**Kick-off: seven-axis cable-driven robot arm with a three-fingered hand**

Research laboratories need an arm that people can push and guide while it works, with a hand that grips balls, cylinders and boxes. We plan 30 a year.

**Performance**
- Payload: 3 kg at the tool face, hand included.
- Reach: at least 0.9 m from shoulder to palm.
- Travel: base at least 270°; shoulder pitch and elbow at least 200° each.
- Speed, lightly loaded: base 160°/s, shoulder pitch 170°/s, elbow 280°/s, wrist 360°/s.
- Position sensing: 0.05 mm or finer at full reach.
- With gravity compensated, 20 N at the palm moves it.
- Fingertip force: at least 10 N.

**Installation**
- The customer's stand has four M10 bolts, pointing up, on a 160 × 160 mm square.
- The base, with sockets and fittings but without mating plugs, stays within 420 × 340 mm.
- Total mass: at most 35 kg, so that two people can carry it.
- Supply: 48 V DC, 250 W at most.
- Dry indoor laboratories, 15 to 30 °C.

**Safety**
- Two pendants each carry a stop button. Either must stop the arm through hardware, not software.
- After a stop or power loss the loaded arm may sink at the shoulder, at no more than 60°/s. The hand must keep its grip.

**Service**
- Laboratories fit their own tools, so the hand must come off without opening the arm.
- Cables bed in. A technician must be able to take up slack in arm and hand on site.

**Cost**
- Works cost: at most €45,000 each. Tooling: at most €10,000 in all.

We have a general machine shop with sheet-metal work, welding and printing. Regular suppliers cover castings, mouldings, extrusions, gears, heat treatment, surface finishes and circuit boards.

---

**What the joints must hold**

With the arm level and straight, 3 kg at the tool face, 0.91 m out, asks 3 × 9.81 × 0.91 = 27 Nm of the shoulder. I estimate the moving links at 4.8 kg, centred 0.62 m out, which adds 29 Nm. The shoulder must hold about 56 Nm and the elbow about 17 Nm.

A bent elbow is harder on the shoulder. With the upper arm level and the forearm level to one side, there are about 41 Nm of pitch and 20 Nm of roll at once.

**Keeping motors off the moving links**

A motor at the elbow is simple, but its stator and rotor weigh 0.81 + 0.27 kg. At 0.55 m they would add 5.8 Nm to the shoulder. I put the elbow motor on the shoulder axis and run two steel cables up the upper arm. The motors for wrist yaw and pitch sit at the forearm's elbow end.

The upper arm is drawn 6061 tube, 88 mm outside with a 2.5 mm wall. It weighs 0.62 kg; the same tube in steel would weigh 1.8 kg. The payload bends it by only about 0.1 mm at the tool. It needs only sawing, boring and countersinking, which suits the cost aim.

**Two motors share the shoulder**

One motor per axis would give pitch 1.3 Nm × 28.25 = 37 Nm, too little. A cable differential lets two motors add: turning together they pitch the arm, opposed they roll it. Pitch gets 73 Nm before losses, and roll gets 2 × 1.3 × 16.8 = 44 Nm.

The roll bearings stand 57 mm apart. The level arm loads each with about 49 / 0.057 = 860 N. Thin-section 50 mm bearings leave the neck hollow for the elbow cables.

The elbow motor works alone, mostly enclosed by the differential. Its rotor is therefore 51 mm long against the shoulder motors' 31 mm. It gives 1.65 Nm × 18 = 30 Nm, or 23 Nm after a 22% allowance for losses.

**Reduction inside a small base**

The base joint needs 42:1 to give 54 Nm. From the 18 mm pinion, a single cable stage would need a pulley 0.8 m across. Two stages, 3.5:1 and 12:1, bring the pulley down to 252 mm, which fits the permitted footprint. The same drum serves the base and both shoulder drives, six per arm.

More reduction would give more torque, but speed forbids it. At 160°/s the base motor turns at 117 rad/s and makes 46 V of the 48 V available.

**Taking up cable slack**

A turnbuckle would have to pass round the pulleys, so I split the motor pinion instead. The fixed half is 45 mm long, because the base's 300° takes 35 turns of cable at 1.15 mm each. The outer half is under 6 mm long, and its stem runs in a one-way roller clutch. A solenoid finger holds it while the motor winds in the slack. The clutch carries 3.15 Nm; the drive modules' current limits hold the highest motor peak to 160 / (2 × 28.25) = 2.8 Nm. Half of that adds to the cables' preload, which must therefore stay below 3.15 − 1.4 = 1.75 Nm at the pinion.

The differential cables pass over cams turned with a 10 mm spanner. In the wrist, loose pinion halves and two small tension spools do this job.

**An elbow that folds back**

A centred elbow would drive the forearm into the upper arm. The elbow axis therefore stands 45 mm to one side, and the forearm steps back by the same amount. Folded flat, their centre lines would be 90 mm apart, with only 2.3 mm between the tube and the largest forearm ring. That could crush a finger of someone guiding the arm, and ISO 13854 asks 25 mm for fingers. The elbow therefore stops 22° short of flat, which leaves 2.3 + 63 × sin 22° = 26 mm where the forearm reaches its full width, 63 mm from the elbow axis. Travel is 230 − 22 = 208°.

Two 8 mm pins make this stop, one in the fork and one in the elbow pulley. They meet inside the joint, where no finger reaches, 30 mm from its axis. The elbow's peak of 29 Nm presses them together with 29 / 0.03 = 970 N. An elbow that meets them at speed strikes harder, so the controller must slow it before they touch; what blow they bear is to be tested.

The fork needs more than that stop. The forearm's foot, 58 mm from the axis, passes the fork's 40 mm round with little more than 58 − 40 = 18 mm between, and bent fully back the forearm shuts on the fork's slot. A flexible guard must keep fingers out of both gaps. How it folds through the elbow's travel has to be worked out; to give it room, the elbow may stop up to 8° sooner still.

The shoulder has a finger trap too: at each end of its pitch the tube closes on a rubber bumper. A stop inside the joint, or a guard, must prevent that; 225 − 200 = 25° of travel can be spared for it.

**Wrist and tool roll**

Wrist yaw and pitch repeat the differential, through three small cable stages of 9.6:1 in total. Two 0.2 Nm motors give 3.8 Nm.

Tool roll has only 60 mm between the wrist centre and the tool face. One cable stage of 14.9:1 from a 13 mm pinion would need a 203 mm pulley on an 87 mm wrist. I accept spur gears here: 12 teeth driving 179. Their 0.04 mm of play is 0.06° at the tool.

**A hand that holds without current**

Cable-driven fingers would open on power loss unless each had a brake. A single-start worm on a 50-tooth bronze wheel has a lead angle of 3.3° and locks by friction.

The fingertip follows by cable. A friction clutch lets it close on after the inner link has met the object. Two fingers swing round the palm through 180°, geared to one motor, so the hand can oppose or line up its fingers.

**Few wires through the joints**

A central drive cabinet would send phase and encoder wires for every motor beyond the base through the joints. Each arm motor instead carries a 35 mm drive module with its own encoder head, so each bus cable has four cores: two for power, two for data. Four of these cables climb through the hollow base column. A slip ring isn't needed for 300°; loose turns take up the shoulder's pitch and roll.

The encoders sit on the motors. At the shoulder, 40,960 × 28.25 counts a turn resolve 0.005 mm at 0.91 m. The same disc on the joint would give only 0.14 mm.

There are no brakes. A relay, held in through both stop buttons, drops out and shorts the bus, so the motors brake themselves.

**Made thirty a year**

The drive plates are milled from 6061, with all bearing seats of each cut in one set-up so that they line up. Drums and most pulleys are turned. The drums are anodised 7075.

Injection moulds for the cheek covers, low covers and shoulder hood would use up the tooling money. These are printed in nylon with walls mostly 2 to 3 mm thick, which also allows built-in catches on the covers. The base cover is laser-cut ABS bent hot. Only the rubber bumpers and wrist shrouds need moulds. One drive module, with the same two boards, serves all seven arm motors.

**Assembly and service**

The base spindle is pressed together on the bench, then screwed on from below. Once the base is complete, the differential is built and closed between the turret's side plates. The base and shoulder drives are cabled in place, from the output back to the motor. The elbow and tube follow. Wrist and hand are built separately. Each fits with a threaded ring, a key pin that enters before the thread, and a plug that mates by itself. The base's back panel folds out on a hinge.

**Check against the memo**

- **Payload: missed for long holds.** In the bent pose one shoulder motor needs 41/56.5 + 20/33.6 = 1.3 Nm, its whole rating before losses. That rating also relies on the side plates to carry heat away. Short lifts are covered by the peaks. For long holds, with the elbow's 22% for losses, both shoulder motors must be rated for 1.3 / 0.78 = 1.7 Nm. Their rotors grow from 31 mm to 31 × 1.7 / 1.3 = 41 mm, but the two motors face each other with only 20 mm between, so the turret must be widened; the added mass and the cooling have to be worked out.
- **Wrist load:** 3 kg at the tool face asks 1.8 Nm of 3.8 Nm. The hand with a 1.8 kg object held level asks about 5 Nm, so that is for short lifts only. Long holds need wrist motors rated for 5 / (2 × 9.6 × 0.78) = 0.33 Nm, and room for them in the forearm.
- **Reach:** met, 550 + 300 + 60 + 99 = 1,009 mm to the palm against 900 mm.
- **Travel:** met; 300°, 225° and 208° against 270°, 200° and 200°. With the elbow folded to its stop, the wrist centre stands 45 + 45 × cos 22° + 300 × sin 22° = 199 mm from the upper arm's centre line, so a straight wrist clears it. Bent inward, the wrist can still drive the hand into the upper arm or the shoulder hood, which the controller must prevent.
- **Speed:** to be tested. Base and elbow use 46 V and 44 V, so they reach full speed only under light load.
- **Sensing:** met in resolution, 0.005 mm at the shoulder against 0.05 mm. Cable stretch goes unseen; how far it shifts the loaded palm has to be worked out, and the controller must correct it.
- **Pushing with 20 N:** to be tested; friction decides it.
- **Fingertip force:** to be tested. The 2 Nm peak over an effective 0.145 m gives 14 N, if the worm drive passes on 22% of the motor's torque.
- **Grip on varied shapes:** to be tested.
- **Stand and footprint:** footprint met, 371 × 296 mm over sockets and latches against 420 × 340 mm. The M10 threads on 160 × 160 mm suit bolts turned from below. Fixed studs would need clearance holes, so the laboratories must be asked which they have.
- **Mass:** the budget is 28.2 kg, but my sum of the parts is about 30 kg. Both are under 35 kg; to be weighed.
- **Supply:** 48 V met. The controller must hold the 250 W, since full shoulder torque at full speed would take 475 W. To be tested.
- **Environment:** met for dry rooms; the joints have no seals beyond the shields of their ball bearings. How hot the enclosed motors and drive modules get in a 30 °C room is still to be worked out.
- **Hardware stop:** provided by the relay circuit; to be tested. A single relay's contact can weld, so a second, monitored relay must back it up.
- **Sinking:** about 45°/s of the 60°/s allowed, estimated from winding resistance; to be tested with hot windings, which brake less. The elbow and wrist can sink too, though the memo allows it only at the shoulder. They need brakes, unless the memo's authors agree to do without; they haven't been asked yet.
- **Grip without power:** to be tested; the worm needs a friction coefficient above about 0.055.
- **Hand removal:** met, one ring.
- **Taking up slack:** missed in the fingers, whose cables are swaged to length. Each of these cables needs a tensioner within a technician's reach, which will take room in the fingers. The arm and wrist have tensioners; access is to be tested.
- **Works cost and tooling:** not costed; before release, both must be added up against €45,000 and €10,000. The shared drums and drive modules, sawn tube and printed covers serve them.

Two more weak spots remain. The low covers' barbs hold lightly, which suits only an upright arm. With the arm folded down the fingers can reach the base, so the controller must keep them away. After a stop it can't, so what the sinking hand may strike there is to be tested.

The model below still has the unguarded gaps at the fork and bumpers, the single stop relay, the unbraked elbow and wrist, the 1.3 Nm shoulder and 0.2 Nm wrist motors and the fixed finger cables. All of these hold up its release, the gaps first.

design.py (build123d, millimetres) builds the pieces and their assembly, and ends with product, the parts list, where each made piece names the folder of its shop programs. Its other words: bodies: what moves as one, the first standing still; joins: how the copies of a body hold; joints: a tree, each at 0 in the pose drawn; stops: copies that meet at the end of a range; couples: gears, screws, belts and cables; cables: drawn only; order: each copy with the way it comes from, and how far; show: about six seconds of the product at work; stands: false if it is held, hung or bolted down; mounted: what a wall, door or bench holds; yearly: how many are made in a year; spec: the ratings, loads, sizes and flows of such a product; drives: what moves each axis; tools: tool points with their payload. Part 1 of 5:

FILE: design.py
"""A seven-axis cable-driven arm with a three-fingered hand."""

import functools
import math
from contextlib import contextmanager

from build123d import *


# ---------------------------------------------------------------- axes
SHOULDER_HEIGHT, UPPER_ARM, ELBOW_OFFSET, FOREARM, TOOL_FACE = 346, 550, 45, 300, 60
POSE = {"J1": 88, "J2": 41.5, "J3": 33, "J4": 129, "J5": -48, "J6": 89, "J7": 152}  # from the arm straight up, facing the base's nose
LIMITS = {"J1": (-150, 150), "J2": (-112.5, 112.5), "J3": (-157.5, 157.5), "J4": (-50, 158), "J5": (-275, 75), "J6": (-90, 90), "J7": (-172, 172)}
FINGER_POSE, FINGER_RANGE, TIP_START, TIP_RATIO = (40, 76, 100), 140, 42, 1 / 3

# ---------------------------------------------------------------- steel cables
STAGE_1, STAGE_2, SHOULDER_CABLE, WRIST_CABLE, WRIST_LINK_CABLE, FINGER_CABLE = 1.12, 1.37, 2.38, 0.7, 1.0, 0.7
LAY = 1.03  # wound turns lie so many cable diameters apart
FINGER_END, LIGHT_END, STAGE_2_END, SHOULDER_END = (2, 1), (2.4, 1.2), (3.2, 1.5), (4.8, 2.5)  # the swaged brass ball, and the width of its keyhole's slot
CW, CCW, EITHER = (-1,), (1,), (-1, 1)  # the way that a cable leaves its keyhole

# ---------------------------------------------------------------- drive module; z = 0 on the shoulder that seats it
PUCK_D, PUCK_DEPTH, PUCK_SHOULDER_D, LENS_TOP, LENS_GAP, FLUTES = 35, 16, 24, 2, 1.75, 44
PUCK_PIN, PUCK_LEADS, PUCK_PORT_Z, PUCK_SENSOR, PUCK_HEADER = (-14.5, 0), (14.6, 0), -9.5, (0, 5.5), (-10, 0)
HEAD_SIZE, PHASE_D, PHASE_PLUG_L, PORT_D, SOCKET_L, PLUG_LENGTHS = (6, 5), 4, 8, 5.3, 7, {"Module plug": 10, "Short module plug": 4}
LOGIC_D, LOGIC_Z, POWER_D, POWER_Z, BOARD_T = 31, -5.4, 32, -13.8, 1.6
DISC_Z = LENS_TOP + LENS_GAP
HUB_FROM = DISC_Z + 0.2
SHAFT_END, REAR_BEARING_Z, BELL_D, BELL_SPIGOT, BELL_TOP, CAP_THREAD = 6, 8, 41, 38, 13, 39

# ---------------------------------------------------------------- arm drive; z = 0 on the plate's inner face, the output's axis along z
PLATE_T, MOTOR_D, STATOR_D, MOTOR_PILOT, MOTOR_PUCK_Z = 14, 69, 65, 27, -62
STATOR_Z = MOTOR_PUCK_Z + BELL_TOP + 1
PILOT_L, BORE_CLIP_D = 5.6, 23  # the pilot has the groove for a DIN 472 22, which keeps the front bearing
ROTOR_D, ROTOR_L, AIR_GAP = 36, 31, 0.5  # 22 kPa on a rotor 31 long give 1.4 Nm
ELBOW_STACK = 20  # the elbow's motor is shut in the carrier and holds the forearm alone: it has the same laminations, stacked so much longer
PINION_D, PINION_SPLIT, PINION_END, PINION_PLAY = 18, 57.2, 63, 0.1  # the fixed half takes a joint's whole range, the outer half only its own cable's end
PINION_ANCHORS, DRUM_ANCHORS = (14.5, 59.5), (-35.5, -3.6)  # room for 39 and 11.3 turns; J1's whole range takes 35 and 10
CLUTCH_D, CLUTCH_OUTSIDE, CLUTCH_L, CLUTCH_Z, PINION_SCREW_D, PINION_SCREW_L, PINION_SCREW_THREAD = 8, 12, 22, 34, 4, 25, 7
RACE_FROM, RACE_TO, PINION_SCREW_Z = CLUTCH_Z + 0.5, CLUTCH_Z + CLUTCH_L + 0.3, CLUTCH_Z + PINION_SCREW_L
DRUM_END, RIM_ANCHORS = 61, (17, 58)
DRUM_D, DRUM_PINION_D, DRUM_SIDE, DRUM_GAP, MOTOR_DROP, RIM_MIDDLE = 66, 19.8, 35, 3.4, 46, -20
CUP_D, CUP_BORE, CUP_TOP, TANG_Z, TANG_ANGLE, FINGER_ANGLE = 44, 26, 65, 60.5, 135, -90
CUP_SCREWS, MOTOR_SCREW_R, END_PLATE_SCREWS = [(-7.3, -15.7), (7.3, -15.7)], 22, (90, 210, 330)
DRUM_KEEPERS = [(-21.3, 0), (21.3, 0)]  # two screws and washers keep each drum's bearing in its seat

# ---------------------------------------------------------------- base; x runs to its flat back
BASE_R, BASE_BACK, BASE_H, COVER_T, FLOOR_T, TOP_T, FLOOR_LIP, TOP_LIP = 140, 220, 160, 3, 10, 8, 5, 3
FRAME_BACK, TOP_EDGE = BASE_BACK - COVER_T, 2
BASE_PULLEY_D, PULLEY_WEB_Z, DECK_Z, DRIVE_ANGLE = 252, 44, 90, -30
BIG_BORE, BIG_SEAT, HUB_D, HUB_PILOT, HUB_SCREW_R, COLUMN_SCREW_R, COLUMN_CAP_R = 75, 95, 130, 100, 57.5, 50, 33
YAW_BEARINGS_Z, YAW_STOP_R = (50, 148), 112
YAW_STOP_ANGLE = LIMITS["J1"][1] + 9
CAP_BORE, LEAD_IN_L, LEAD_IN_ANGLE, LEAD_IN_ROUND = 48, 1, 20, 0.2  # the bore for the tensioner cap, with an ISO 3601-2 lead-in for its O-ring
POSTS = [(60, -126), (60, 126), (205, -122), (205, 122)]
DECK_POSTS = [(146, 6), (190, -58), (126, -126)]
MOUNT_PITCH, LATCH_X, LATCH_HEIGHTS, LATCH_RIVETS = 160, 150, (36, 132), [(14, 0), (34, 0)]
BACK_SCREWS, BACK_SCREW_Z, HINGE_SCREWS, HINGE_Z, HINGE_L, HINGE_PIN_Z = (-90, 90), 155.3, (-52, 52), 20, 220, 12.1
SOCKETS = {"power": (100, 48, 16), "control pendant": (100, 84, 12), "display pendant": (68, 84, 12), "network": (36, 84, 12)}  # y, z, thread
SAFETY_INLETS, SAFETY_OUTLETS = [(28, y) for y in (26, 7, -15, -29)], [(0, -35), *((-27, y) for y in (-27, -9, 9, 27))]  # the board's plugs
SUPPLY_LOOP_R = 18  # 3.6 diameters of the supply's lead
SAFETY_AT, SAFETY_SIZE, SAFETY_HOLES, SPACER_H = (150, 66), (86, 90), [(x, y) for x in (-38, 38) for y in (-40, 40)], 6

# ---------------------------------------------------------------- turret; origin where J1, J2 and J3 cross
TURRET_R, TURRET_FLOOR, TURRET_T = 138, -176, 8
PLATE_Y, PLATE_R, BAR_X, BAR_W, BAR_H, BAR_SCREWS_Y = 91, 82, 66, 28, 16, (-60, 60)
BAND_R, BAND_W, CHEEK_R, FACE_R, CHEEK_DEPTH, CHEEK_RISE, SHELL_T = 94, 39, 88, 77, 68, 9, 2
LOW_X, LOW_TOP, LOW_SLOPE, LOW_HOOKS = 94.5, -104, 0.5, [(108, -58), (108, 58)]
STOP_X, STOP_TOP, BUMPER_L, BUMPER_W, CHEEK_PEG = 119, -124, 27, 38, (0, 79)
PANEL_R, PANEL_DEPTH, MARK_W, MARK_L, MARK_DEPTH = 40, 0.6, 1.2, 10, 0.5  # the cheek's sunk panel, and the zero marks of J3 and J4

# ---------------------------------------------------------------- shoulder differential
INPUT_D, DIFFERENTIAL, STEP_GAP = 169, 1.68, 0.6
OUTPUT_STEPS = [38, 41.5, 45, 48.5]
INPUT_STEPS = [round((r + SHOULDER_CABLE / 2) * DIFFERENTIAL - SHOULDER_CABLE / 2, 1) for r in OUTPUT_STEPS]
INPUT_BEARING_Y, INPUT_WEB_Y, INPUT_STEP_W = 42, 57, 7
INPUT_WRAP, OUTPUT_WRAP, CAM_WRAP, STEP_LANE = 180, 190, 125, 3  # degrees from where the steps face each other at J3 = 0; a keyhole's way from its step's face
CAM_D, CAM_W, CAM_SUNK, CAM_GROOVE, CAM_HEX = 12, 6, 3, 0.7, 3
BARREL_D, BARREL_Y, CARRIER_TOP, ELBOW_MOTOR_Y = 96, 36, 40, -46
ELBOW_LOOP_R, ELBOW_BEND_R = 50, 18  # the bus takes J2 in a loose turn round the elbow motor's bell, and bends in to its plug
NECK_D, NECK_BORE, NECK_PILOT, NECK_BEARINGS_Z, NECK_SCREWS = 50, 40, 45, (64, 121), [(x, y) for x in (-16, 16) for y in (-29, 29)]
ROLL_STOP_D, ROLL_STOP_SHANK, ROLL_STOPS_Z, OUTPUT_D = 10, 8, (94.5, 110.5), 72  # these pins meet at 158 degrees either way
LEAD_R, LEAD_ANGLE, GUARD_D, GUARD_TOP, TUBE_CLIPS_Z, TUBE_CLIP_ANGLE = 17.8, 111, 55, 205, (240, 425), 80  # the bus's way past the elbow's cables
HOOD_R, HOOD_TOP, HOOD_SCREW_Z, HOOD_SCREWS = 57, 130, 45, (-20, 20, 160, 200)

# ---------------------------------------------------------------- upper arm and elbow; the fork's y runs along the arm, 0 level with J4
TUBE_D, TUBE_WALL, TUBE_FROM, TUBE_TO = 88, 2.5, 132, 480
TUBE_BORE, TUBE_SEAT, TUBE_SEAT_DEPTH = TUBE_D - 2 * TUBE_WALL, 83.8, 26
TUBE_ANGLES = [22.5 + 45 * k for k in range(8)]
TUBE_ROWS = [(143, TUBE_ANGLES), (473, TUBE_ANGLES), (461, (-22.5, 22.5))]
FORK_R, FORK_HALF, FORK_SLOT, FORK_FOOT, SIDE_T, SIDE_R = 40, 30, 16, TUBE_TO - UPPER_ARM, 3, 37
ELBOW_D, ELBOW_HALF, ELBOW_AXLE_D, ELBOW_SEAT = 104, 15, 25, 37
ELBOW_DRUM_AT, ELBOW_DRUM_D, ELBOW_PINION_D, ELBOW_WEB, ELBOW_DRUM_END = (0, -43), 49, 14, 17.2, 25.2
ELBOW_ANCHORS, NEEDLES_Z = (ELBOW_DRUM_END - 1.6, 2.3), (4.5, 17)  # J4's whole range takes 4 turns of a drum: 4.6 of its rim, and 11.2 of its pinion
FOOT_Z, FOOT_SCREWS = 58, [(x, y) for x in (-28, 28) for y in (-10.7, 10.7)]
ANCHOR_R, ANCHOR_Z, ANCHORS = 27, 11, ((1, 68), (-1, 148))  # side and angle of the two posts that hold the cables' loops
ELBOW_STOP_D, ELBOW_STOP_R, ELBOW_STOPS = 8, 30, (150, 165.6 + LIMITS["J4"][1])  # angles of the pins in fork and pulley, which meet 0.3 degrees past J4's folded end

# ---------------------------------------------------------------- wrist; z along the forearm, 0 level with J4
FORE_D, FORE_BORE, RING_THREAD, COUPLING_Z, SLEEVE_FROM, SLEEVE_TO, FORE_END = 87, 84, 85, 77, 92, 260, 275
WRIST_PUCK_Z, BLOCK_FROM, BLOCK_TO, MID_FROM, MID_TO, BULKHEAD_FROM, BULKHEAD_TO = 99, 112, 144, 176, 182, 250, 268
WRIST_MOTOR, FIRST_DRUM, SECOND_DRUM, WRIST_LEAD = (0, 23), (22, 4), (0, 26), (31.5, -12)
WRIST_LEAD_D = 9  # the leads' 8 mm plugs pass it
WRIST_KEEPERS = [(-10.3, 0), (10.3, 0)]  # two screws and washers keep each motor's front bearing in its seat
WRIST_STATOR_D, BULGE_R, WRIST_PINION_D, WRIST_DRUM_D, WRIST_PULLEY_D = 44, 26, 13, 27, 32
WRIST_POSTS = [(x, y) for x in (-26, 26) for y in (-26, 26)]
PUCK_PLATE_SCREWS, COUPLING_PIN, SHIELD_SCREWS, BLOCK_DOWELS, POST_SEAT = [(20, 9), (-20, -9)], (-34, 0), (0, 120, 240), [(35, 10), (-35, -10)], 1.5
INNER_STEPS, OUTER_STEPS, WRIST_GAP, WRIST_LANE, WRIST_WRAPS = (12.5, 15), (21.5, 24.5), 0.3, 1.6, (120, 180)  # degrees of cable on an arm and on an input at J6 = 0
WRIST_SPLIT, SECOND_STAGE_Z, THIRD_STAGE_Z, RETAINER_SCREW_R = 160, 194, {5: 237.5, 6: 217}, 27.5
LOOSE_L, LOOSE_ANCHOR, LOOSE_BORE, PULLEY_ANCHOR = 12, 7, 7, 2.6  # the loose halves of the pinions; keyholes lie so far from a stage's middle
STOP_ARM_ANGLE, STOP_ARM_W, STOP_ARM_PLAY, STOP_ARM_FOOT, STOP_ARM_SCREW_Z, WRIST_STOP_R, WRIST_STOP_Z = -17, 8, 0.2, 10.5, 7.3, 26.5, 272
TENSION_D, INNER_TENSION, OUTER_TENSION = 6, (1, 21), (-11, 13.5)  # the differential's two tension worms

# ---------------------------------------------------------------- pitch link; origin where J5, J6 and J7 cross
CASE_FROM, CASE_FLOOR, CASE_TO, TOOL_THREAD, TOOL_BEARING_TO, TOOL_BOSS_D, TOOL_STOP_R = 44.5, 48.5, 55, 84, 54.5, 37.5, 22
ROLL_MODULE, ROLL_PINION, ROLL_GEAR, ROLL_SHIFT, ROLL_PUCK_Z = 0.4, 12, 179, 0.3, 11
ROLL_Y = -ROLL_MODULE * (ROLL_PINION + ROLL_GEAR) / 2
ROLL_MOTOR_SCREWS, INNER_ARM_SCREWS, OUTER_ARM_SCREWS = [(-11, -9.5), (11, -9.5)], [(-18.4, -14), (18.4, -14)], [(-13, 31), (13, 31)]
ARM_DOWELS, ARM_DOWEL_PROUD = {"Inner": [(-12.5, -15.1), (12.5, -15.1)], "Outer": [(-7, 31), (7, 31)]}, 2  # in the gear case, they keep the two bearings of J6 in line
SHROUD_SCREWS, SHROUD_SEAT, GEAR_SCREW_R, TOOL_HUB_R, TOOL_PIN = [(-17.5, 3), (-17.5, 20)], CASE_FROM - 2.5, 30, 7.6, (34, 0)

# ---------------------------------------------------------------- hand; z = 0 on the tool face, the fingers lie toward +x
HAND_D, SHELL_FROM, SHELL_TO, DECK_FROM, DECK_TO, PALM_FROM, PALM_TO = 88, 8.2, 61, 54.5, 64, 90, 99
FINGER_PITCH, KNUCKLE_W, KNUCKLE_SLOT, TIP_SLOT, KNUCKLE_FROM, PIVOT, LINK, TIP = 25, 23.6, 12, 10, 64.5, (50, 93), 70, 56
WORM_MODULE, WORM_D, WORM_TEETH, WORM_LENGTH = 0.4, 7, 50, 10
WHEEL = ((WORM_D + WORM_MODULE * WORM_TEETH) / 2, 77.5)
LINK_PINION_D, LINK_PULLEY_D, TIP_PINION_D, TIP_PULLEY_D, TIP_PIN = 10, 18.4, 9.5, 13, (-4, 0)  # the tip turns 4/3 as far as the link
LINK_LANE, IDLER_LANE, TIP_LANE, CLUTCH_TOP, CLUTCH_ROOM = 4.15, -4.5, -3.6, 5.5, 9  # across the finger, from its middle
CLUTCH_STEM_D = 5
LINK_STOP_R, LINK_STOP_ANGLE, OVERRUN = 5.8, 240, 1  # the stops stand so many degrees outside the ranges
LINK_FROM, LINK_TO, LINK_T, LINK_W, TONGUE, LINK_SCREWS = 14, 57, 16, 20, 4, [(38, 0), (46, 0)]
SPREAD_MODULE, SPREAD_TEETH, IDLER_TEETH, SPREAD_Z = 0.5, 52, 48, 48.7
IDLER_Y = SPREAD_MODULE * IDLER_TEETH / 2
IDLER_X = -math.sqrt((SPREAD_MODULE * (SPREAD_TEETH + IDLER_TEETH) / 2) ** 2 - (FINGER_PITCH - IDLER_Y) ** 2)
BRIDGE_SCREWS, SPREAD_MOTOR_SCREWS = [(-22, -30), (-22, 30)], [(IDLER_X, IDLER_Y + s * 6.5) for s in (-1, 1)]
KNUCKLE_SCREWS, BLOCK_SCREWS, PALM_SCREWS = [(32, -8.4), (32, 8.4)], [(-31, -7.5), (-31, 7.5)], [(-17.5, -7), (-17.5, 7)]
HAND_INLET, HAND_OUTLETS = (16, -0.7), [(4, 22), (4, -22), (7, 8), (-20, 0)]  # the board's plugs
TIE_R, TIE_ANGLES, HAND_BOARD_D, HAND_BOARD_R, HAND_BOARD_ANGLES = 34, (60, 180, 300), 58, 24, (0, 120, 240)

ALU, HARD_ALU, SHEET_ALU, STEEL, STAINLESS, BRONZE = "aluminium 6061-T6", "aluminium 7075-T6", "aluminium 5052-H32", "alloy steel 42CrMo4", "stainless steel 303", "phosphor bronze"
SATIN, GREY, CERAMIC, BLACK, GOLD = "aluminium", "#9b9d9b paint", "#55524e anodised aluminium", "#2b2927 anodised aluminium", "#8c8660 anodised aluminium"
PITCH = {2: 0.4, 2.5: 0.45, 3: 0.5, 4: 0.7, 5: 0.8, 6: 1, 10: 1.5}
CLEAR = {2: 2.4, 2.5: 2.9, 3: 3.4, 4: 4.5, 5: 5.5, 6: 6.6}
HEAD = {2: 3.8, 2.5: 4.5, 3: 5.5, 4: 7, 5: 8.5, 6: 10}
KEY = {2: 1.5, 2.5: 2, 3: 2.5, 4: 3, 5: 4, 6: 5}
TIGHT = 0.01  # a bearing's seat is so much under its outer ring; shafts, k5 in the shop, are drawn at the bore's size
SLIP = 0.02  # the seat is so much over it where the bearing is pressed on its shaft first, and slides in with retaining compound
LOW = (Align.CENTER, Align.CENTER, Align.MIN)
HIGH = (Align.CENTER, Align.CENTER, Align.MAX)
SIDEWAYS = Rot(90, 0, 0)  # a side view: y runs up, z toward -y


# ================================================================ features
PIECES, HOLES, TURNED = {}, [], []


def made(name, material, finish, **more):
    """Lists a piece that the shop makes; its solid keeps its turned outline and the table of its drilled holes."""
    PIECES[name] = {"folder": name.lower().replace(" ", "_"), "material": material, "finish": finish, **more}

    def listed(make):
        @functools.cache
        @functools.wraps(make)
        def build():
            HOLES.clear()
            part = make()
            part.holes, part.profile = list(HOLES), list(TURNED)
            return part
        return build
    return listed


def bought(name, what, finish, material="steel", **more):
    PIECES[name] = {"bought": what, "finish": finish, "material": material, **more}
    return functools.cache


def thread(male, d, pitch, z0, z1, at=(0, 0)):
    return {"male": male, "d": d, "pitch": pitch, "from": [*at, z0], "to": [*at, z1]}


def polar(r, angle):
    return r * math.cos(math.radians(angle)), r * math.sin(math.radians(angle))


def circle_of(r, count, first=0):
    return [polar(r, first + 360 * k / count) for k in range(count)]


def both(point):
    return [point, (-point[0], -point[1])]


def moved(points, by):
    return [(x + by[0], y + by[1]) for x, y in points]


def top(z, points=((0, 0),)):
    """Spots on a face that looks up. A spot's z points out of the metal."""
    return [Pos(x, y, z) for x, y in points]


def under(z, points=((0, 0),)):
    return [Pos(x, y, z) * Rot(180, 0, 0) for x, y in points]


def around(d, z, angles):
    return [Rot(0, 0, a) * Pos(d / 2, 0, z) * Rot(0, 90, 0) for a in angles]


def seen_from(frame, spots):
    return [frame * s for s in spots]


def spun(points):
    """The solid that an outline of (radius, z) sweeps about z."""
    return Solid.revolve(Face(Wire.make_polygon([(r, 0, z) for r, z in points])), 360, Axis.Z)


def profile(start, outside, inside=(), edge=0.4):
    """A turned outline from z = start: steps of (diameter, up to z), or (from diameter, to diameter, up to z); square edges get a lead-in chamfer."""
    def side(steps):
        points, z = [], start
        for *ds, end in steps:
            points += [Vector(ds[0] / 2, z), Vector(ds[-1] / 2, end)]
            z = end
        return points
    rough = side(outside) + side(inside or [(0, outside[-1][-1])])[::-1]
    rough = [p for p, q in zip(rough, rough[1:] + rough[:1]) if (p - q).length > 1e-6]
    points = []
    for a, p, b in zip(rough[-1:] + rough, rough, rough[1:] + rough[:1]):
        u, v = (p - a).normalized(), (b - p).normalized()
        size = min(edge, 0.25 * (p - a).length, 0.25 * (b - p).length)
        points += [p - u * size, p + v * size] if u.cross(v).Z > 0.99 and p.X > 0 and size > 0.14 else [p]
    return [(p.X, p.Y) for p in points]


def turned(*steps, **edge):
    TURNED[:] = profile(*steps, **edge)
    add(spun(TURNED))


def hole(spots, outline, **sizes):
    tool = spun([(0, outline[0][1]), *outline, (0, outline[-1][1])])
    add([s * tool for s in spots], mode=Mode.SUBTRACT)
    HOLES.extend({"at": tuple(s.position), "along": tuple(-Plane(s).z_dir), **sizes} for s in spots)


def drilled(d, depth, spots, through=True):
    hole(spots, [(d / 2, 0.01), (d / 2, -depth)], d=d, depth=depth, through=through)


def reamed(d, depth, spots, through=True):
    """A blind one is drilled 0.8 deeper than the reamer goes."""
    rest = [] if through else [(d / 2 - 0.1, -depth), (d / 2 - 0.1, -depth - 0.8)]
    hole(spots, [(d / 2, 0.01), (d / 2, -depth), *rest], d=round(round(d, 1) - 0.2, 1), ream=d, ream_depth=depth, depth=depth + 0.8 * (not through), through=through)


def tapped(m, depth, spots, through=False):
    core, deep = m - PITCH[m], depth + 2 * PITCH[m] * (not through)
    rest = [] if through else [(core / 2, -depth), (core / 2, -deep)]
    hole(spots, [(m / 2, 0.01), (m / 2, -depth), *rest], d=round(core, 2), tap=m, tap_depth=depth, depth=deep, through=through)


def keyhole(end, spot, ways, run, lift=0):
    """A cable's ball lies sunk in a pocket. The cable leaves along the spot's y, on the flat floor of a slot that the ball can't enter."""
    ball, width = end
    floor = (ball + width) / 2 - 0.1
    for way in ways:
        add(spot * Pos(0, way * run / 2, -floor) * Box(width, run, floor + 0.1, align=LOW, mode=Mode.PRIVATE), mode=Mode.SUBTRACT)
    slot = {"width": width, "floor": floor + lift, "ends": [tuple((spot * Pos(0, run * way * (way in ways), 0)).position) for way in EITHER]}
    hole([spot * Pos(0, 0, lift)], [((ball + 0.1) / 2, 0.01), ((ball + 0.1) / 2, -ball - lift)], d=round(ball + 0.1, 1), depth=ball + lift, through=False, slot=slot)


def anchor(end, d, z, angle, ways, lift=0):
    """A keyhole in a wheel's rim; its slot runs out on the round."""
    floor = sum(end) / 2
    keyhole(end, around(d, z, [angle])[0], ways, math.sqrt(floor * (d - floor)), lift)


def cleared(m, depth, spots, bore=0, wide=0):
    """A clearance hole for a screw; bore sinks its head that deep, or a post that is so wide."""
    wide = wide or HEAD[m] + 0.5
    head = [(wide / 2, 0.01), (wide / 2, -bore), (CLEAR[m] / 2, -bore)] if bore else [(CLEAR[m] / 2, 0.01)]
    hole(spots, [*head, (CLEAR[m] / 2, -depth)], d=CLEAR[m], depth=depth, through=True, **({"counterbore": (wide, bore)} if bore else {}))


def sunk(m, depth, spots):
    """A clearance hole for an ISO 10642 head."""
    r = 1.12 * m
    hole(spots, [(r + 0.01, 0.01), (CLEAR[m] / 2, CLEAR[m] / 2 - r), (CLEAR[m] / 2, -depth)], d=CLEAR[m], depth=depth, through=True, countersink=round(2 * r, 2))


def led_in(d, depth, spots):
    """A blind hole for a key pin, with a wide lead-in."""
    hole(spots, [(d / 2 + 0.81, 0.01), (d / 2, -0.8), (d / 2, -depth)], d=d, depth=depth, through=False, countersink=round(d + 1.6, 2))


def pillars(d, z0, z1, points=((0, 0),), mode=Mode.ADD):
    with Locations(*top(z0, points)):
        Cylinder(d / 2, z1 - z0, align=LOW, mode=mode)


def bores(d, z0, z1, points=((0, 0),)):
    pillars(d, z0, z1, points, Mode.SUBTRACT)


def block(x0, x1, y0, y1, z0, z1, mode=Mode.ADD):
    with Locations((x0, y0, z0)):
        Box(x1 - x0, y1 - y0, z1 - z0, align=(Align.MIN,) * 3, mode=mode)


def panel(x0, x1, y0, y1, r=0, mode=Mode.ADD):
    with Locations(((x0 + x1) / 2, (y0 + y1) / 2)):
        RectangleRounded(x1 - x0, y1 - y0, r, mode=mode) if r else Rectangle(x1 - x0, y1 - y0, mode=mode)


def discs(r, points=((0, 0),), mode=Mode.ADD):
    with Locations(*points):
        Circle(r, mode=mode)


def ease(r):
    """Rounds the sketch's inside corners for the cutter."""
    offset(amount=r)
    offset(amount=-r)


def girdle(*circles):
    """The face that a band encloses, drawn round (x, y, radius) circles in counter-clockwise order."""
    spans = []
    for (x0, y0, r0), (x1, y1, r1) in zip(circles, circles[1:] + circles[:1]):
        a = math.degrees(math.atan2(y1 - y0, x1 - x0) - math.acos((r0 - r1) / math.hypot(x1 - x0, y1 - y0)))
        spans.append((a, Vector(x0, y0) + Vector(*polar(r0, a)), Vector(x1, y1) + Vector(*polar(r1, a))))
    edges = []
    for (a, start, end), (b, onward, _), (x, y, r) in zip(spans, spans[1:] + spans[:1], circles[1:] + circles[:1]):
        edges.append(Edge.make_line(start, end))
        if r:
            edges.append(Edge.make_three_point_arc(end, Vector(x, y) + Vector(*polar(r, a + (b - a) % 360 / 2)), onward))
    return Face(Wire(edges))


def arch(r, bottom, z):
    return Face(Wire([Edge.make_line((-r, bottom, z), (r, bottom, z)), Edge.make_line((r, bottom, z), (r, 0, z)),
                      Edge.make_three_point_arc((r, 0, z), (0, r, z), (-r, 0, z)), Edge.make_line((-r, 0, z), (-r, bottom, z))]))


BACKLASH = 0.02


def teeth(module, count, shift=0):
    """An involute wheel of 20 degrees with a tooth on +x."""
    r, angle = module * count / 2, math.radians(20)
    base, root, tip = r * math.cos(angle), r + module * (shift - 1.25), r + module * (shift + 1)
    involute = lambda radius: math.tan(a := math.acos(min(base / radius, 1))) - a
    half = (module * (math.pi / 2 + 2 * shift * math.tan(angle)) - BACKLASH) / (2 * r) + involute(r)
    radii = [root, tip] if count > 100 else [root, r + module * shift, tip] if count > 30 else [root, *(base + (tip - base) * k / 4 for k in range(5))]
    flank = [(q, math.degrees(half - involute(q))) for q in radii]
    tooth = [(q, -a) for q, a in flank] + flank[::-1]
    return Face(Wire.make_polygon([polar(q, a + 360 * k / count) for k in range(count) for q, a in tooth]))


def in_mesh(toward, phase, count, mate):
    """The angle of a wheel that lies toward this angle from one which stands at phase."""
    return toward + 180 + ((toward - phase) * count / 360 + 0.5) * 360 / mate


def winding(d, wheel_d, z, turns, at=0):
    r, step, count = wheel_d / 2, LAY * d, abs(turns)
    low = z - step / 2 - step * (count - 1) * (turns < 0)
    crest = [(r + d * out, low + step * (k + along)) for k in range(count) for out, along in ((0.55, 0), (1, 0.3), (1, 0.7))]
    add(Pos(at, 0) * spun([(r, low), *crest, (r + 0.55 * d, low + step * count), (r, low + step * count)]))


def span(d, first_d, second_d, apart, z, side=1, crossed=False):
    """The straight run of cable from a wheel at the origin to one on +x."""
    r0, r1 = (first_d + d) / 2, (second_d + d) / 2 * (-1 if crossed else 1)
    a = side * math.degrees(math.acos((r0 - r1) / apart))
    start, end = Vector(*polar(r0, a), z), Vector(apart, 0, z) + Vector(*polar(r1, a))
    with BuildSketch(Plane(start, x_dir=(0, 0, 1), z_dir=end - start)) as strand:
        RegularPolygon(0.47 * d, 6)
    extrude(strand.sketch, amount=(end - start).length)


def drum_drop(pulley_d):
    """How far the drums stand from the output's axis, measured along the drive's centre line."""
    return math.sqrt(((pulley_d + DRUM_PINION_D) / 2 + DRUM_GAP) ** 2 - DRUM_SIDE ** 2)


def drum_places(pulley_d):
    return [(s * DRUM_SIDE, -drum_drop(pulley_d)) for s in (-1, 1)]


def keeper_places(pulley_d):
    return [p for at in drum_places(pulley_d) for p in moved(DRUM_KEEPERS, at)]


def loop_holes(d, z, wall, turn=0):
    """The loops of a drive's two doubled cables pass through the rim, three quarters of a turn from the drums, and a toggle pin holds each inside."""
    drilled(5, wall + 1, around(d, z + 10, [180 + turn]) + around(d, z - 10, [turn]))


def motor_place(pulley_d):
    return 0, -drum_drop(pulley_d) - MOTOR_DROP


def motor_mount(at, z=0):
    """The pilot bore and screw holes for an arm motor and its tensioner."""
    bores(MOTOR_PILOT + 0.04, z, z + PLATE_T, [at])
    sunk(4, PLATE_T, top(z + PLATE_T, moved(circle_of(MOTOR_SCREW_R, 4, 45), at)))
    tapped(3, 9, top(z + PLATE_T, moved(CUP_SCREWS, at)))


def drive_seats(pulley_d):
    bores(37 - TIGHT, 0, 13, drum_places(pulley_d))
    bores(33, 13, PLATE_T, drum_places(pulley_d))
    tapped(3, 6, under(0, keeper_places(pulley_d)))
    motor_mount(motor_place(pulley_d))


def puck_seat(z, frames):
    """The holes for the locating pin and for the plug of the phase leads."""
    for frame in frames:
        reamed(2, 4, seen_from(frame, under(z, [PUCK_PIN])), through=False)
        drilled(PHASE_D, BELL_TOP, seen_from(frame, top(z + BELL_TOP, [PUCK_LEADS])))


def encoder_end(z):
    """A motor shaft's rear end: the seat for the encoder hub, and its screw."""
    drilled(4, 3.5, under(z), through=False)
    tapped(2, 5, under(z + 3.5))


# ================================================================ standard parts
@functools.cache
def screw(standard, m, length):
    tip = [(0, -length), (0.38 * m, -length), (m / 2, 0.12 * m - length)]
    head = {"ISO4762": [(m / 2, 0), (HEAD[m] / 2, 0), (HEAD[m] / 2, 0.9 * m), (0.45 * HEAD[m], m), (0, m)],
            "ISO7380": [(m / 2, 0), (0.95 * m, 0), (0.95 * m, 0.08 * m), (0.75 * m, 0.35 * m), (0.4 * m, 0.55 * m), (0, 0.55 * m)],
            "ISO10642": [(m / 2, -0.62 * m), (1.12 * m, 0), (0, 0)],
            "ISO4026": [(m / 2, 0), (0, 0)]}[standard]
    with BuildPart() as part:
        add(spun(tip + head))
        with BuildSketch(Plane.XY.offset(head[-1][1])):
            RegularPolygon(KEY[m] * {"ISO4762": 0.5, "ISO4026": 0.3}.get(standard, 0.4), 6, major_radius=False)
        extrude(amount=-0.45 * m, mode=Mode.SUBTRACT)
    return part.part


@functools.cache
def shoulder_screw(d, length, m, thread_l):
    with BuildPart() as part:
        turned(-length - thread_l, [(m, -length), (d, 0), (1.75 * d, 0.75 * d)], edge=0.3)
        with BuildSketch(Plane.XY.offset(0.75 * d)):
            RegularPolygon(d / 4, 6, major_radius=False)
        extrude(amount=-d / 2, mode=Mode.SUBTRACT)
    return part.part


@functools.cache
def sleeve(bore, outside, length, edge=0):
    """A dowel, spacer, washer or grommet."""
    with BuildPart() as part:
        turned(0, [(outside, length)], [(bore, length)], edge)
    return part.part


@functools.cache
def inner_ring(bore, outside, width):
    rim, edge = bore / 2 + 0.16 * (outside - bore), 0.2
    with BuildPart() as part:
        add(spun([(bore / 2, edge), (bore / 2 + edge, 0), (rim, 0), (rim, width), (bore / 2 + edge, width), (bore / 2, width - edge)]))
    return part.part


@functools.cache
def outer_ring(bore, outside, width):
    """With its balls and shields, which stand back from its faces."""
    inner, rim, r, edge = bore / 2 + 0.16 * (outside - bore) + 0.05, outside / 2 - 0.16 * (outside - bore), outside / 2, 0.2
    with BuildPart() as part:
        add(spun([(inner, 0.3), (rim, 0.3), (rim, 0), (r - edge, 0), (r, edge), (r, width - edge), (r - edge, width), (rim, width), (rim, width - 0.3), (inner, width - 0.3)]))
    return part.part


@functools.cache
def circlip(groove, outside, thickness, lug):
    eyes = [polar(groove / 2 + lug / 2, s * math.degrees((lug + 2.4) / (groove + lug))) for s in (-1, 1)]
    with BuildPart() as part:
        with BuildSketch():
            Circle(outside / 2)
            discs(lug / 2, eyes)
            Circle(groove / 2, mode=Mode.SUBTRACT)
            discs(lug / 4.5, eyes, Mode.SUBTRACT)
            panel(0, outside, -1, 1, mode=Mode.SUBTRACT)
        extrude(amount=thickness)
    return part.part


@functools.cache
def thin_nut(m, across, height):
    with BuildPart() as part:
        with BuildSketch():
            RegularPolygon(across / 2, 6, major_radius=False)
            Circle(m / 2, mode=Mode.SUBTRACT)
        extrude(amount=height)
    return part.part


@bought("Rivet", "RIVET 3x4", "aluminium", "aluminium")
def make_rivet():
    with BuildPart() as part:
        add(spun([(0, -5.8), (1.8, -5.2), (2.6, -4), (1.5, -4), (1.5, 0), (2.6, 0), (1.8, 1.2), (0, 1.8)]))
    return part.part


# ================================================================ drive module and encoder, the same on all seven motors
@made("Puck body", "PA12", "black plastic")
def make_puck_body():
    with BuildPart() as part:
        turned(-PUCK_DEPTH, [(PUCK_D, 0), (PUCK_SHOULDER_D - 0.3, 0.6)], [(POWER_D + 0.2, POWER_Z + BOARD_T), (LOGIC_D + 0.2, LOGIC_Z + BOARD_T), (25, -0.8), (0, 0.6)], 0)
        bores(1, -PUCK_DEPTH, 0, circle_of(PUCK_D / 2, FLUTES))
        with Locations((*PUCK_SENSOR, 0)):
            Box(HEAD_SIZE[0] + 0.4, HEAD_SIZE[1] + 0.4, 2, mode=Mode.SUBTRACT)
        drilled(2.2, 1.8, top(0, [PUCK_PIN]), through=False)
        drilled(PHASE_D + 0.1, PUCK_DEPTH, top(0, [PUCK_LEADS]))
        drilled(PORT_D + 0.1, 4, around(PUCK_D, PUCK_PORT_Z, [-90]))
    return part.part


@made("Puck logic board", "FR4", "green plastic")
def make_puck_logic_board():
    with BuildPart() as part:
        with BuildSketch():
            Circle(LOGIC_D / 2)
            discs(2.2, [PUCK_LEADS], Mode.SUBTRACT)
        extrude(amount=BOARD_T)
    return part.part


@made("Puck power board", "FR4", "green plastic")
def make_puck_power_board():
    with BuildPart() as part:
        Cylinder(POWER_D / 2, BOARD_T, align=LOW)
    return part.part


@bought("Board connector", "pin header 1.27 mm, 2 x 7, board to board", "black plastic", "PA6", grams=0.5)
def make_board_connector():
    with BuildPart() as part:
        Box(3, 8.9, LOGIC_Z - POWER_Z - BOARD_T, align=LOW)
    return part.part


@bought("Encoder head", "absolute reflective encoder head 6 x 5 x 5.8 with lens, 1.75 gap, 40960 counts a turn, SSI, 3.3 V", "black plastic", "PC", grams=0.3)
def make_encoder_head():
    """Stands on the logic board, with its lens proud of the potting. It knows the rotor's angle at power-on, and each joint homes on its stop."""
    with BuildPart() as part:
        block(-HEAD_SIZE[0] / 2, HEAD_SIZE[0] / 2, -HEAD_SIZE[1] / 2, HEAD_SIZE[1] / 2, LOGIC_Z + BOARD_T, 0.6)
        pillars(4, 0.6, LENS_TOP)
    return part.part


@bought("Module socket", "keyed socket 5.3 mm for a board's edge, 7 poles, 63 V 5 A", "black plastic", "PA6", grams=0.3)
def make_module_socket():
    with BuildPart() as part:
        turned(-SOCKET_L, [(PORT_D, 0)], [(0, -2.6), (3.6, 0)], 0.3)
    return part.part


def module_plug(length):
    with BuildPart() as part:
        turned(-2.4, [(3.62, 0), (PORT_D - 0.1, length)], edge=0.3)
    return part.part


@bought("Module plug", "keyed plug 5.3 mm, straight, 7 poles, 63 V 5 A", "black plastic", "PA6", grams=0.5)
def make_module_plug():
    return module_plug(PLUG_LENGTHS["Module plug"])


@bought("Short module plug", "keyed plug 5.3 mm, low, 7 poles, 63 V 5 A", "black plastic", "PA6", grams=0.3)
def make_short_module_plug():
    return module_plug(PLUG_LENGTHS["Short module plug"])


@bought("Phase socket", "keyed blind-mate socket 4 mm for a board, 3 poles, 63 V 5 A, 10 A peak", "black plastic", "PA6", grams=0.4)
def make_phase_socket():
    with BuildPart() as part:
        turned(POWER_Z + BOARD_T, [(PHASE_D, 0)], [(0, -3.2), (2.9, 0)], 0.2)
    return part.part


@bought("Phase plug", "keyed blind-mate plug 4 mm, 3 poles, 63 V 5 A, 10 A peak", "black plastic", "PA6", grams=0.4)
def make_phase_plug():
    """Ends the stator's leads in the module's seat, and mates as the module goes in."""
    with BuildPart() as part:
        turned(-3, [(2.8, 0), (PHASE_D - 0.04, PHASE_PLUG_L)], edge=0.3)
    return part.part


@bought("Disc spring", "disc spring 34.8 x 24 x 0.4, free height 1.3", "blackened steel", "spring steel", flexible=True)
def make_disc_spring():
    with BuildPart() as part:
        add(spun([(12, 0), (12.4, 0), (17.4, 0.4), (17.4, 0.8), (16.2, 0.8), (12, 0.4)]))
    return part.part


@made("Puck cap", ALU, SATIN, threads=[thread(True, CAP_THREAD, 1, -19, -12.5)])
def make_puck_cap():
    with BuildPart() as part:
        turned(-19, [(CAP_THREAD, -12.5)], [(0, -PUCK_DEPTH - 0.8), (PUCK_D + 0.6, -12.5)])
        drilled(2.5, 2.2, under(-19, both((9, 0))))
    return part.part


@made("Motor bell", ALU, SATIN, threads=[thread(False, CAP_THREAD, 1, -17.5, -11.5)])
def make_motor_bell():
    with BuildPart() as part:
        turned(-17.5, [(BELL_D, REAR_BEARING_Z), (BELL_SPIGOT + 0.04, BELL_TOP)],
               [(CAP_THREAD, -11.5), (CAP_THREAD + 0.2, -9.5), (37, 0), (PUCK_SHOULDER_D, REAR_BEARING_Z - 1), (11, REAR_BEARING_Z), (13 - TIGHT, BELL_TOP)], 0.3)
        puck_seat(0, [Pos()])
        drilled(PORT_D + 0.3, 3, around(BELL_D, PUCK_PORT_Z, [-90]))
    return part.part


@made("Encoder hub", ALU, BLACK)
def make_encoder_hub():
    with BuildPart() as part:
        turned(HUB_FROM, [(4.96, DISC_Z + 1), (15, SHAFT_END), (3.95, SHAFT_END + 3)], [(2.2, SHAFT_END + 3)], 0.2)
    return part.part


@bought("Encoder disc", "reflective encoder disc 14 x 1, absolute, 40960 counts", "chrome", "glass", grams=0.4)
def make_encoder_disc():
    return sleeve(5, 14, 1)


# ================================================================ arm motor, four times; z = 0 on its mounting face
ARM_MOTOR = "frameless brushless motor 65 x 35, 48 V, 0.39 Nm/A, 2.4 ohm, 1.3 Nm rated, 3.9 Nm peak"
ELBOW_MOTOR = "frameless brushless motor 65 x 55, 48 V, 0.5 Nm/A, 2 ohm, 1.65 Nm rated, 5 Nm peak"


def arm_stator(longer=0):
    """Its leads leave from a connection ring behind the rotor."""
    with BuildPart() as part:
        turned(0, [(STATOR_D, 29 + longer), (58, 34.5 + longer)], [(33, 1.2), (ROTOR_D + 2 * AIR_GAP, 34.5 + longer)], 1)
    return part.part


@bought("Arm stator", ARM_MOTOR, "copper", grams=500)
def make_arm_stator():
    return arm_stator()


@bought("Elbow stator", ELBOW_MOTOR, "copper", grams=810)
def make_elbow_stator():
    return arm_stator(ELBOW_STACK)


def arm_rotor(longer=0):
    return sleeve(9.96, ROTOR_D, ROTOR_L + longer, 0.5)


@bought("Arm rotor", ARM_MOTOR, "steel", grams=165)
def make_arm_rotor():
    return arm_rotor()


@bought("Elbow rotor", ELBOW_MOTOR, "steel", grams=270)
def make_elbow_rotor():
    return arm_rotor(ELBOW_STACK)


def motor_housing(longer=0):
    puck_z = MOTOR_PUCK_Z - longer
    with BuildPart() as part:
        turned(puck_z + REAR_BEARING_Z, [(MOTOR_D, -3)], [(BELL_SPIGOT, puck_z + BELL_TOP), (61, STATOR_Z - longer), (STATOR_D + 0.06, -3)])
        sunk(3, 3, around(MOTOR_D, -7.5, END_PLATE_SCREWS))
    return part.part


@made("Motor housing", ALU, BLACK)
def make_motor_housing():
    return motor_housing()


@made("Elbow motor housing", ALU, BLACK)
def make_elbow_motor_housing():
    return motor_housing(ELBOW_STACK)


@made("Motor end plate", ALU, SATIN)
def make_motor_end_plate():
    with BuildPart() as part:
        turned(-12, [(STATOR_D, -3), (MOTOR_D, 0), (MOTOR_PILOT, PILOT_L)], [(19, -3), (22 - TIGHT, 3), (BORE_CLIP_D, 4.1), (22 - TIGHT, PILOT_L)])
        tapped(4, 12, top(0, circle_of(MOTOR_SCREW_R, 4, 45)), through=True)
        tapped(3, 6, around(STATOR_D, -7.5, END_PLATE_SCREWS))
    return part.part

@bought("Bore circlip", "circlip DIN 472 22", "blackened steel", "spring steel", flexible=True)
def make_bore_circlip():
    eyes = [polar(BORE_CLIP_D / 2 - 2.2, s * 30) for s in (-1, 1)]
    with BuildPart() as part:
        with BuildSketch():
            Circle(BORE_CLIP_D / 2)
            Circle(BORE_CLIP_D / 2 - 2.3, mode=Mode.SUBTRACT)
            panel(0, BORE_CLIP_D, -4, 4, mode=Mode.SUBTRACT)
            discs(2, eyes)
            discs(1, eyes, Mode.SUBTRACT)
        extrude(amount=1)
    return part.part


def motor_shaft(longer=0):
    """With the fixed inner half of the split pinion, which is bored for the clutch. Its own cable never leaves it, and both cables' working turns
    share it: one winds on where the other winds off. The turns lie close on it, without a groove"""
    puck_z = MOTOR_PUCK_Z - longer
    with BuildPart() as part:
        turned(puck_z + SHAFT_END, [(6, puck_z + BELL_TOP), (9.9, -4), (10, 3), (13, PLATE_T - 2), (PINION_D, PINION_SPLIT)], [(0, CLUTCH_Z), (CLUTCH_OUTSIDE - 0.04, PINION_SPLIT)], 0.3)
        encoder_end(puck_z + SHAFT_END)
        tapped(3, PINION_SCREW_THREAD + 1, top(CLUTCH_Z))
        anchor(LIGHT_END, PINION_D, PINION_ANCHORS[0], 0, CCW)
    return part.part


@made("Motor shaft", STEEL, "steel")
def make_motor_shaft():
    return motor_shaft()


@made("Elbow motor shaft", STEEL, "steel")
def make_elbow_motor_shaft():
    return motor_shaft(ELBOW_STACK)


@made("Outer pinion", STEEL, "blackened steel")
def make_outer_pinion():
    """The short, smooth half; its hardened stem runs in the clutch. Only its own cable lies on it, and pulls it the way that the clutch locks.
    It is tensioned at that end of the joint's range where this cable has run off the fixed half."""
    face = PINION_SPLIT + PINION_PLAY
    with BuildPart() as part:
        turned(RACE_FROM, [(CLUTCH_D, RACE_TO), (CLUTCH_D, CLUTCH_D + 2, face), (PINION_D, PINION_END)], [(PINION_SCREW_D + 0.2, PINION_END)], 0.3)
        drilled(7.5, PINION_END - PINION_SCREW_Z + PINION_PLAY, top(PINION_END), through=False)
        reamed(2.48, 5.5, around(PINION_D, TANG_Z, [TANG_ANGLE]))
        anchor(LIGHT_END, PINION_D, PINION_ANCHORS[1], 90, CW)
    return part.part


@bought("Roller clutch", "drawn-cup roller clutch with two radial bearings HFL0822, 8 x 12 x 22, 3.15 Nm", "steel", grams=7)
def make_roller_clutch():
    """Pressed in so that, seen from the pinion's end, the outer half locks clockwise and slips the other way."""
    return sleeve(CLUTCH_D, CLUTCH_OUTSIDE, CLUTCH_L, 0.3)


CUP_SINK = 27


@made("Tensioner cup", ALU, SATIN)
def make_tensioner_cup():
    with BuildPart() as part:
        turned(PLATE_T, [(CUP_D, CUP_TOP)], [(CUP_BORE, CUP_TOP)], 0.6)
        block(-CUP_D, CUP_D, -6, CUP_D, PLATE_T, DRUM_END + 0.5, Mode.SUBTRACT)
        drilled(HEAD[3] + 0.5, CUP_SINK, top(CUP_TOP, CUP_SCREWS), through=False)
        cleared(3, CUP_TOP - CUP_SINK - PLATE_T, under(PLATE_T, CUP_SCREWS))
        reamed(7.04, 10.5, around(CUP_D, TANG_Z, [FINGER_ANGLE]))
    return part.part


@bought("Tensioner finger", "tubular push solenoid 7 x 10 with steel finger, 2 mm stroke, 48 V 2 W", "steel", grams=4)
def make_tensioner_finger():
    """Pushed out, the finger catches the outer pinion's tang. Drawn at rest, as one piece with its coil"""
    with BuildPart() as part:
        turned(-10, [(2.5, -8.6), (7, 1.4)], edge=0.3)
    return part.part


@made("Drum", HARD_ALU, CERAMIC)
def make_drum():
    """The smooth pulley of stage one and the pinion of stage two. It has keyholes for either side of a drive; on each, the two stages pull opposite ways."""
    with BuildPart() as part:
        turned(-38, [(DRUM_PINION_D, -1.3), (19, 0), (20, 13), (25, PLATE_T + 0.5), (DRUM_D, DRUM_END)], [(10, 20), (DRUM_D - 6, DRUM_END)])
        anchor(LIGHT_END, DRUM_D, RIM_ANCHORS[0], 180, CCW)
        anchor(LIGHT_END, DRUM_D, RIM_ANCHORS[1], 0, CW)
        for angle in (0, 180):
            anchor(STAGE_2_END, DRUM_PINION_D, DRUM_ANCHORS[0], angle, CW)
            anchor(STAGE_2_END, DRUM_PINION_D, DRUM_ANCHORS[1], angle, CCW)
    return part.part


def steel_cable(name, d, ends="7 x 19, single, with a brass ball at each end"):
    """Each is anchored at both ends and rolls on and off its wheels. Drawn as at mid-range, without its balls"""
    return bought(name, f"stainless steel cable {d} mm, {ends}", "stainless steel", "stainless steel 304", flexible=True)


DOUBLED, ENDLESS = "7 x 19, folded double round a toggle pin, with a brass ball at each end", "7 x 49, endless, with two brass balls"


@steel_cable("First stage cable", STAGE_1)
def make_first_stage_cable():
    """From the motor's pinion at the origin to a drum, in an open wrap. A drive's two cables leave the pinion a turn and a half apart."""
    apart, leaves = math.hypot(DRUM_SIDE, MOTOR_DROP), -0.75 * LAY * STAGE_1
    with BuildPart() as part:
        winding(STAGE_1, PINION_D, leaves, -19)
        span(STAGE_1, PINION_D, DRUM_D, apart, leaves, side=-1)
        winding(STAGE_1, DRUM_D, leaves, 6, apart)
    return part.part


def second_stage(pulley_d):
    """Folded double, from the output pulley at the origin to a drum's pinion, in a crossed wrap."""
    apart = (pulley_d + DRUM_PINION_D) / 2 + DRUM_GAP
    with BuildPart() as part:
        winding(STAGE_2, pulley_d, 4, 4)
        for strand in (0, 1):
            span(STAGE_2, pulley_d, DRUM_PINION_D, apart, 4 + LAY * STAGE_2 * strand, crossed=True)
        winding(STAGE_2, DRUM_PINION_D, 4 + LAY * STAGE_2, -10, apart)
    return part.part


@steel_cable("Base cable", STAGE_2, DOUBLED)
def make_base_cable():
    return second_stage(BASE_PULLEY_D)


@steel_cable("Shoulder cable", STAGE_2, DOUBLED)
def make_shoulder_cable():
    return second_stage(INPUT_D)


# ================================================================ base
DECK = Rot(0, 0, DRIVE_ANGLE + 90) * Pos(0, 0, DECK_Z)
DECK_FEET = [tuple((DECK.inverse() * Pos(*p)).position)[:2] for p in DECK_POSTS]
CAP_AT, CAP_RING_Z = polar(-motor_place(BASE_PULLEY_D)[1], DRIVE_ANGLE), -1.8
CAP_MOUTH = CAP_BORE + 2 * LEAD_IN_L * math.tan(math.radians(LEAD_IN_ANGLE))
BACK = Pos(FRAME_BACK, 0, 0) * Rot(0, 90, 0) * Rot(0, 0, 90)  # the backplate's inner face: x across, y up
SIDES = {1: Pos(LATCH_X, BASE_R, 0) * Rot(-90, 0, 0), -1: Pos(LATCH_X, -BASE_R, 0) * SIDEWAYS}
YAW_STOPS = [polar(YAW_STOP_R, s * YAW_STOP_ANGLE) for s in (-1, 1)]
COLUMN_SCREWS, HINGE_FEET = circle_of(COLUMN_SCREW_R, 6, 30), [(FRAME_BACK - 10, y) for y in HINGE_SCREWS]
LATCHES = [Pos(0, 0, z) * side for side in SIDES.values() for z in LATCH_HEIGHTS]


def d_shape(r, z0, z1, mode=Mode.ADD, back=FRAME_BACK):
    with BuildSketch(Plane.XY.offset(z0)) as plan:
        Circle(r)
        panel(0, back, -r, r)
    extrude(plan.sketch, amount=z1 - z0, mode=mode)


@made("Base floor", ALU, CERAMIC)
def make_base_floor():
    with BuildPart() as part:
        d_shape(BASE_R, 0, FLOOR_LIP, back=BASE_BACK)
        d_shape(BASE_R - COVER_T - 0.3, FLOOR_LIP, FLOOR_T, back=BASE_BACK)
        bores(70, 0, FLOOR_T)
        bores(46, 0, FLOOR_T, [CAP_AT])  # the motor's drive module comes out through it
        with BuildSketch(Plane.XY.offset(FLOOR_T)):
            for s in (-1, 1):
                panel(-48, 48, *sorted((s * 68, s * 118)), 9)
            panel(-126, -68, -24, 24, 9)
            panel(120, 180, 18, 118, 9)
        extrude(amount=-6, mode=Mode.SUBTRACT)
        tapped(10, FLOOR_T, top(FLOOR_T, circle_of(MOUNT_PITCH / math.sqrt(2), 4, 45)), through=True)  # the stand's four M10 bolts
        tapped(3, FLOOR_T, top(FLOOR_T, moved(SAFETY_HOLES, SAFETY_AT) + HINGE_FEET), through=True)
        sunk(6, FLOOR_T, under(0, POSTS + DECK_POSTS + YAW_STOPS + COLUMN_SCREWS))
    return part.part


@made("Top plate", ALU, "#8e8c86 anodised aluminium")
def make_top_plate():
    with BuildPart() as part:
        d_shape(BASE_R - COVER_T - 0.3, 0, TOP_T - TOP_LIP)
        d_shape(BASE_R, TOP_T - TOP_LIP, TOP_T)
        fillet(part.edges().group_by(Axis.Z)[-1], TOP_EDGE)
        extrude(girdle((0, 0, 116), (184, -104, 12), (184, 104, 12)), amount=TOP_T - TOP_LIP, mode=Mode.SUBTRACT)
        bores(HUB_D + 4, 0, TOP_T)
        bores(CAP_BORE, 0, TOP_T, [CAP_AT])
        with Locations((*CAP_AT, TOP_T)):
            Cone(CAP_BORE / 2, CAP_MOUTH / 2, LEAD_IN_L, align=HIGH, mode=Mode.SUBTRACT)
        fillet(part.faces().filter_by(GeomType.CONE).edges().filter_by(GeomType.CIRCLE), LEAD_IN_ROUND)
        sunk(6, TOP_T, top(TOP_T, POSTS))
        tapped(3, 9, seen_from(BACK, top(0, [(y, BACK_SCREW_Z - BASE_H + TOP_T) for y in BACK_SCREWS])))
    return part.part


@made("Tensioner cap", ALU, "#cfcdc2 anodised aluminium")
def make_tensioner_cap():
    """Slides in, and its O-ring, past the bore's lead-in, holds it with some 20 N; a fingernail fits under its rim."""
    spigot = CAP_BORE - 0.2
    with BuildPart() as part:
        turned(CAP_RING_Z - 1.6, [(spigot, CAP_RING_Z - 1), (45.5, CAP_RING_Z + 1), (spigot, 0), (50.5, 0.8), (54, 2)], [(42, -1), (0, 2)], 0.5)
    return part.part


@bought("Cap ring", "ORING 45x1.5", "black rubber", "rubber NBR")
def make_cap_ring():
    with BuildPart() as part:
        Torus(23.25, 0.75)
    return part.part


def post(d, length, m, depth):
    with BuildPart() as part:
        turned(0, [(d, length)])
        tapped(m, depth, top(length) + under(0))
    return part.part


@made("Base post", ALU, SATIN)
def make_base_post():
    return post(14, BASE_H - TOP_T - FLOOR_T, 6, 15)


@made("Deck post", ALU, SATIN)
def make_deck_post():
    return post(16, DECK_Z - FLOOR_T, 6, 15)


@made("Yaw stop", ALU, SATIN)
def make_yaw_stop():
    """A screw's head under the pulley meets one at each end of J1"""
    return post(20, PULLEY_WEB_Z - FLOOR_T - 2, 6, 12)


@made("Drive deck", ALU, SATIN)
def make_drive_deck():
    """Carries the motor and drums of J1; its origin is on that axis"""
    drums, motor = drum_places(BASE_PULLEY_D), motor_place(BASE_PULLEY_D)
    with BuildPart() as part:
        with BuildSketch():
            add(girdle((*DECK_FEET[2], 9), (*motor, 30), (*DECK_FEET[1], 9), (*DECK_FEET[0], 9), (*drums[1], 25), (*drums[0], 25)))
        extrude(amount=PLATE_T)
        drive_seats(BASE_PULLEY_D)
        cleared(6, PLATE_T, top(PLATE_T, DECK_FEET), bore=7)
    return part.part


@made("Column", ALU, SATIN)
def make_column():
    """The standing, hollow axle of J1"""
    low, high = YAW_BEARINGS_Z
    with BuildPart() as part:
        turned(FLOOR_T - 4, [(69.95, FLOOR_T), (116, FLOOR_T + 10), (81, low), (BIG_BORE, low + 11), (BIG_BORE - 0.6, high - 1), (BIG_BORE, high + 9.9)], [(57, high + 9.9)], 0.6)
        tapped(6, 10, under(FLOOR_T, COLUMN_SCREWS), through=True)
        tapped(4, 10, top(high + 9.9, circle_of(COLUMN_CAP_R, 4)))
        drilled(18, 14, around(81, 31, [0]))
    return part.part


@made("Column cap", ALU, SATIN)
def make_column_cap():
    with BuildPart() as part:
        turned(0, [(81, 4)], [(50, 4)])
        cleared(4, 4, top(4, circle_of(COLUMN_CAP_R, 4)))
    return part.part


HUB_TOP = SHOULDER_HEIGHT + TURRET_FLOOR - TURRET_T


@made("Yaw hub", ALU, SATIN)
def make_yaw_hub():
    low, high = YAW_BEARINGS_Z
    with BuildPart() as part:
        turned(low - 3, [(HUB_PILOT - 0.05, low), (HUB_D, low + 14), (102, HUB_TOP - 14), (HUB_D, HUB_TOP), (HUB_PILOT - 0.05, HUB_TOP + 3)],
               [(BIG_SEAT - TIGHT, low + 10), (90, high), (BIG_SEAT - TIGHT, HUB_TOP + 3)], 0.6)
        tapped(5, 11, top(HUB_TOP, circle_of(HUB_SCREW_R, 6, 30)) + under(low, circle_of(HUB_SCREW_R, 6, 30)))
    return part.part


@made("Base pulley", ALU, CERAMIC)
def make_base_pulley():
    with BuildPart() as part:
        turned(0, [(BASE_PULLEY_D, 44)], [(HUB_PILOT, 6), (BASE_PULLEY_D - 10, 44)], 0.6)
        cleared(5, 6, under(0, circle_of(HUB_SCREW_R, 6, 30)))
        drilled(25, 6, under(0, circle_of(92, 8, 22.5)))
        tapped(6, 6, under(0, [(-YAW_STOP_R, 0)]), through=True)
        loop_holes(BASE_PULLEY_D, DECK_Z + RIM_MIDDLE - PULLEY_WEB_Z, 5, DRIVE_ANGLE - 90)
    return part.part
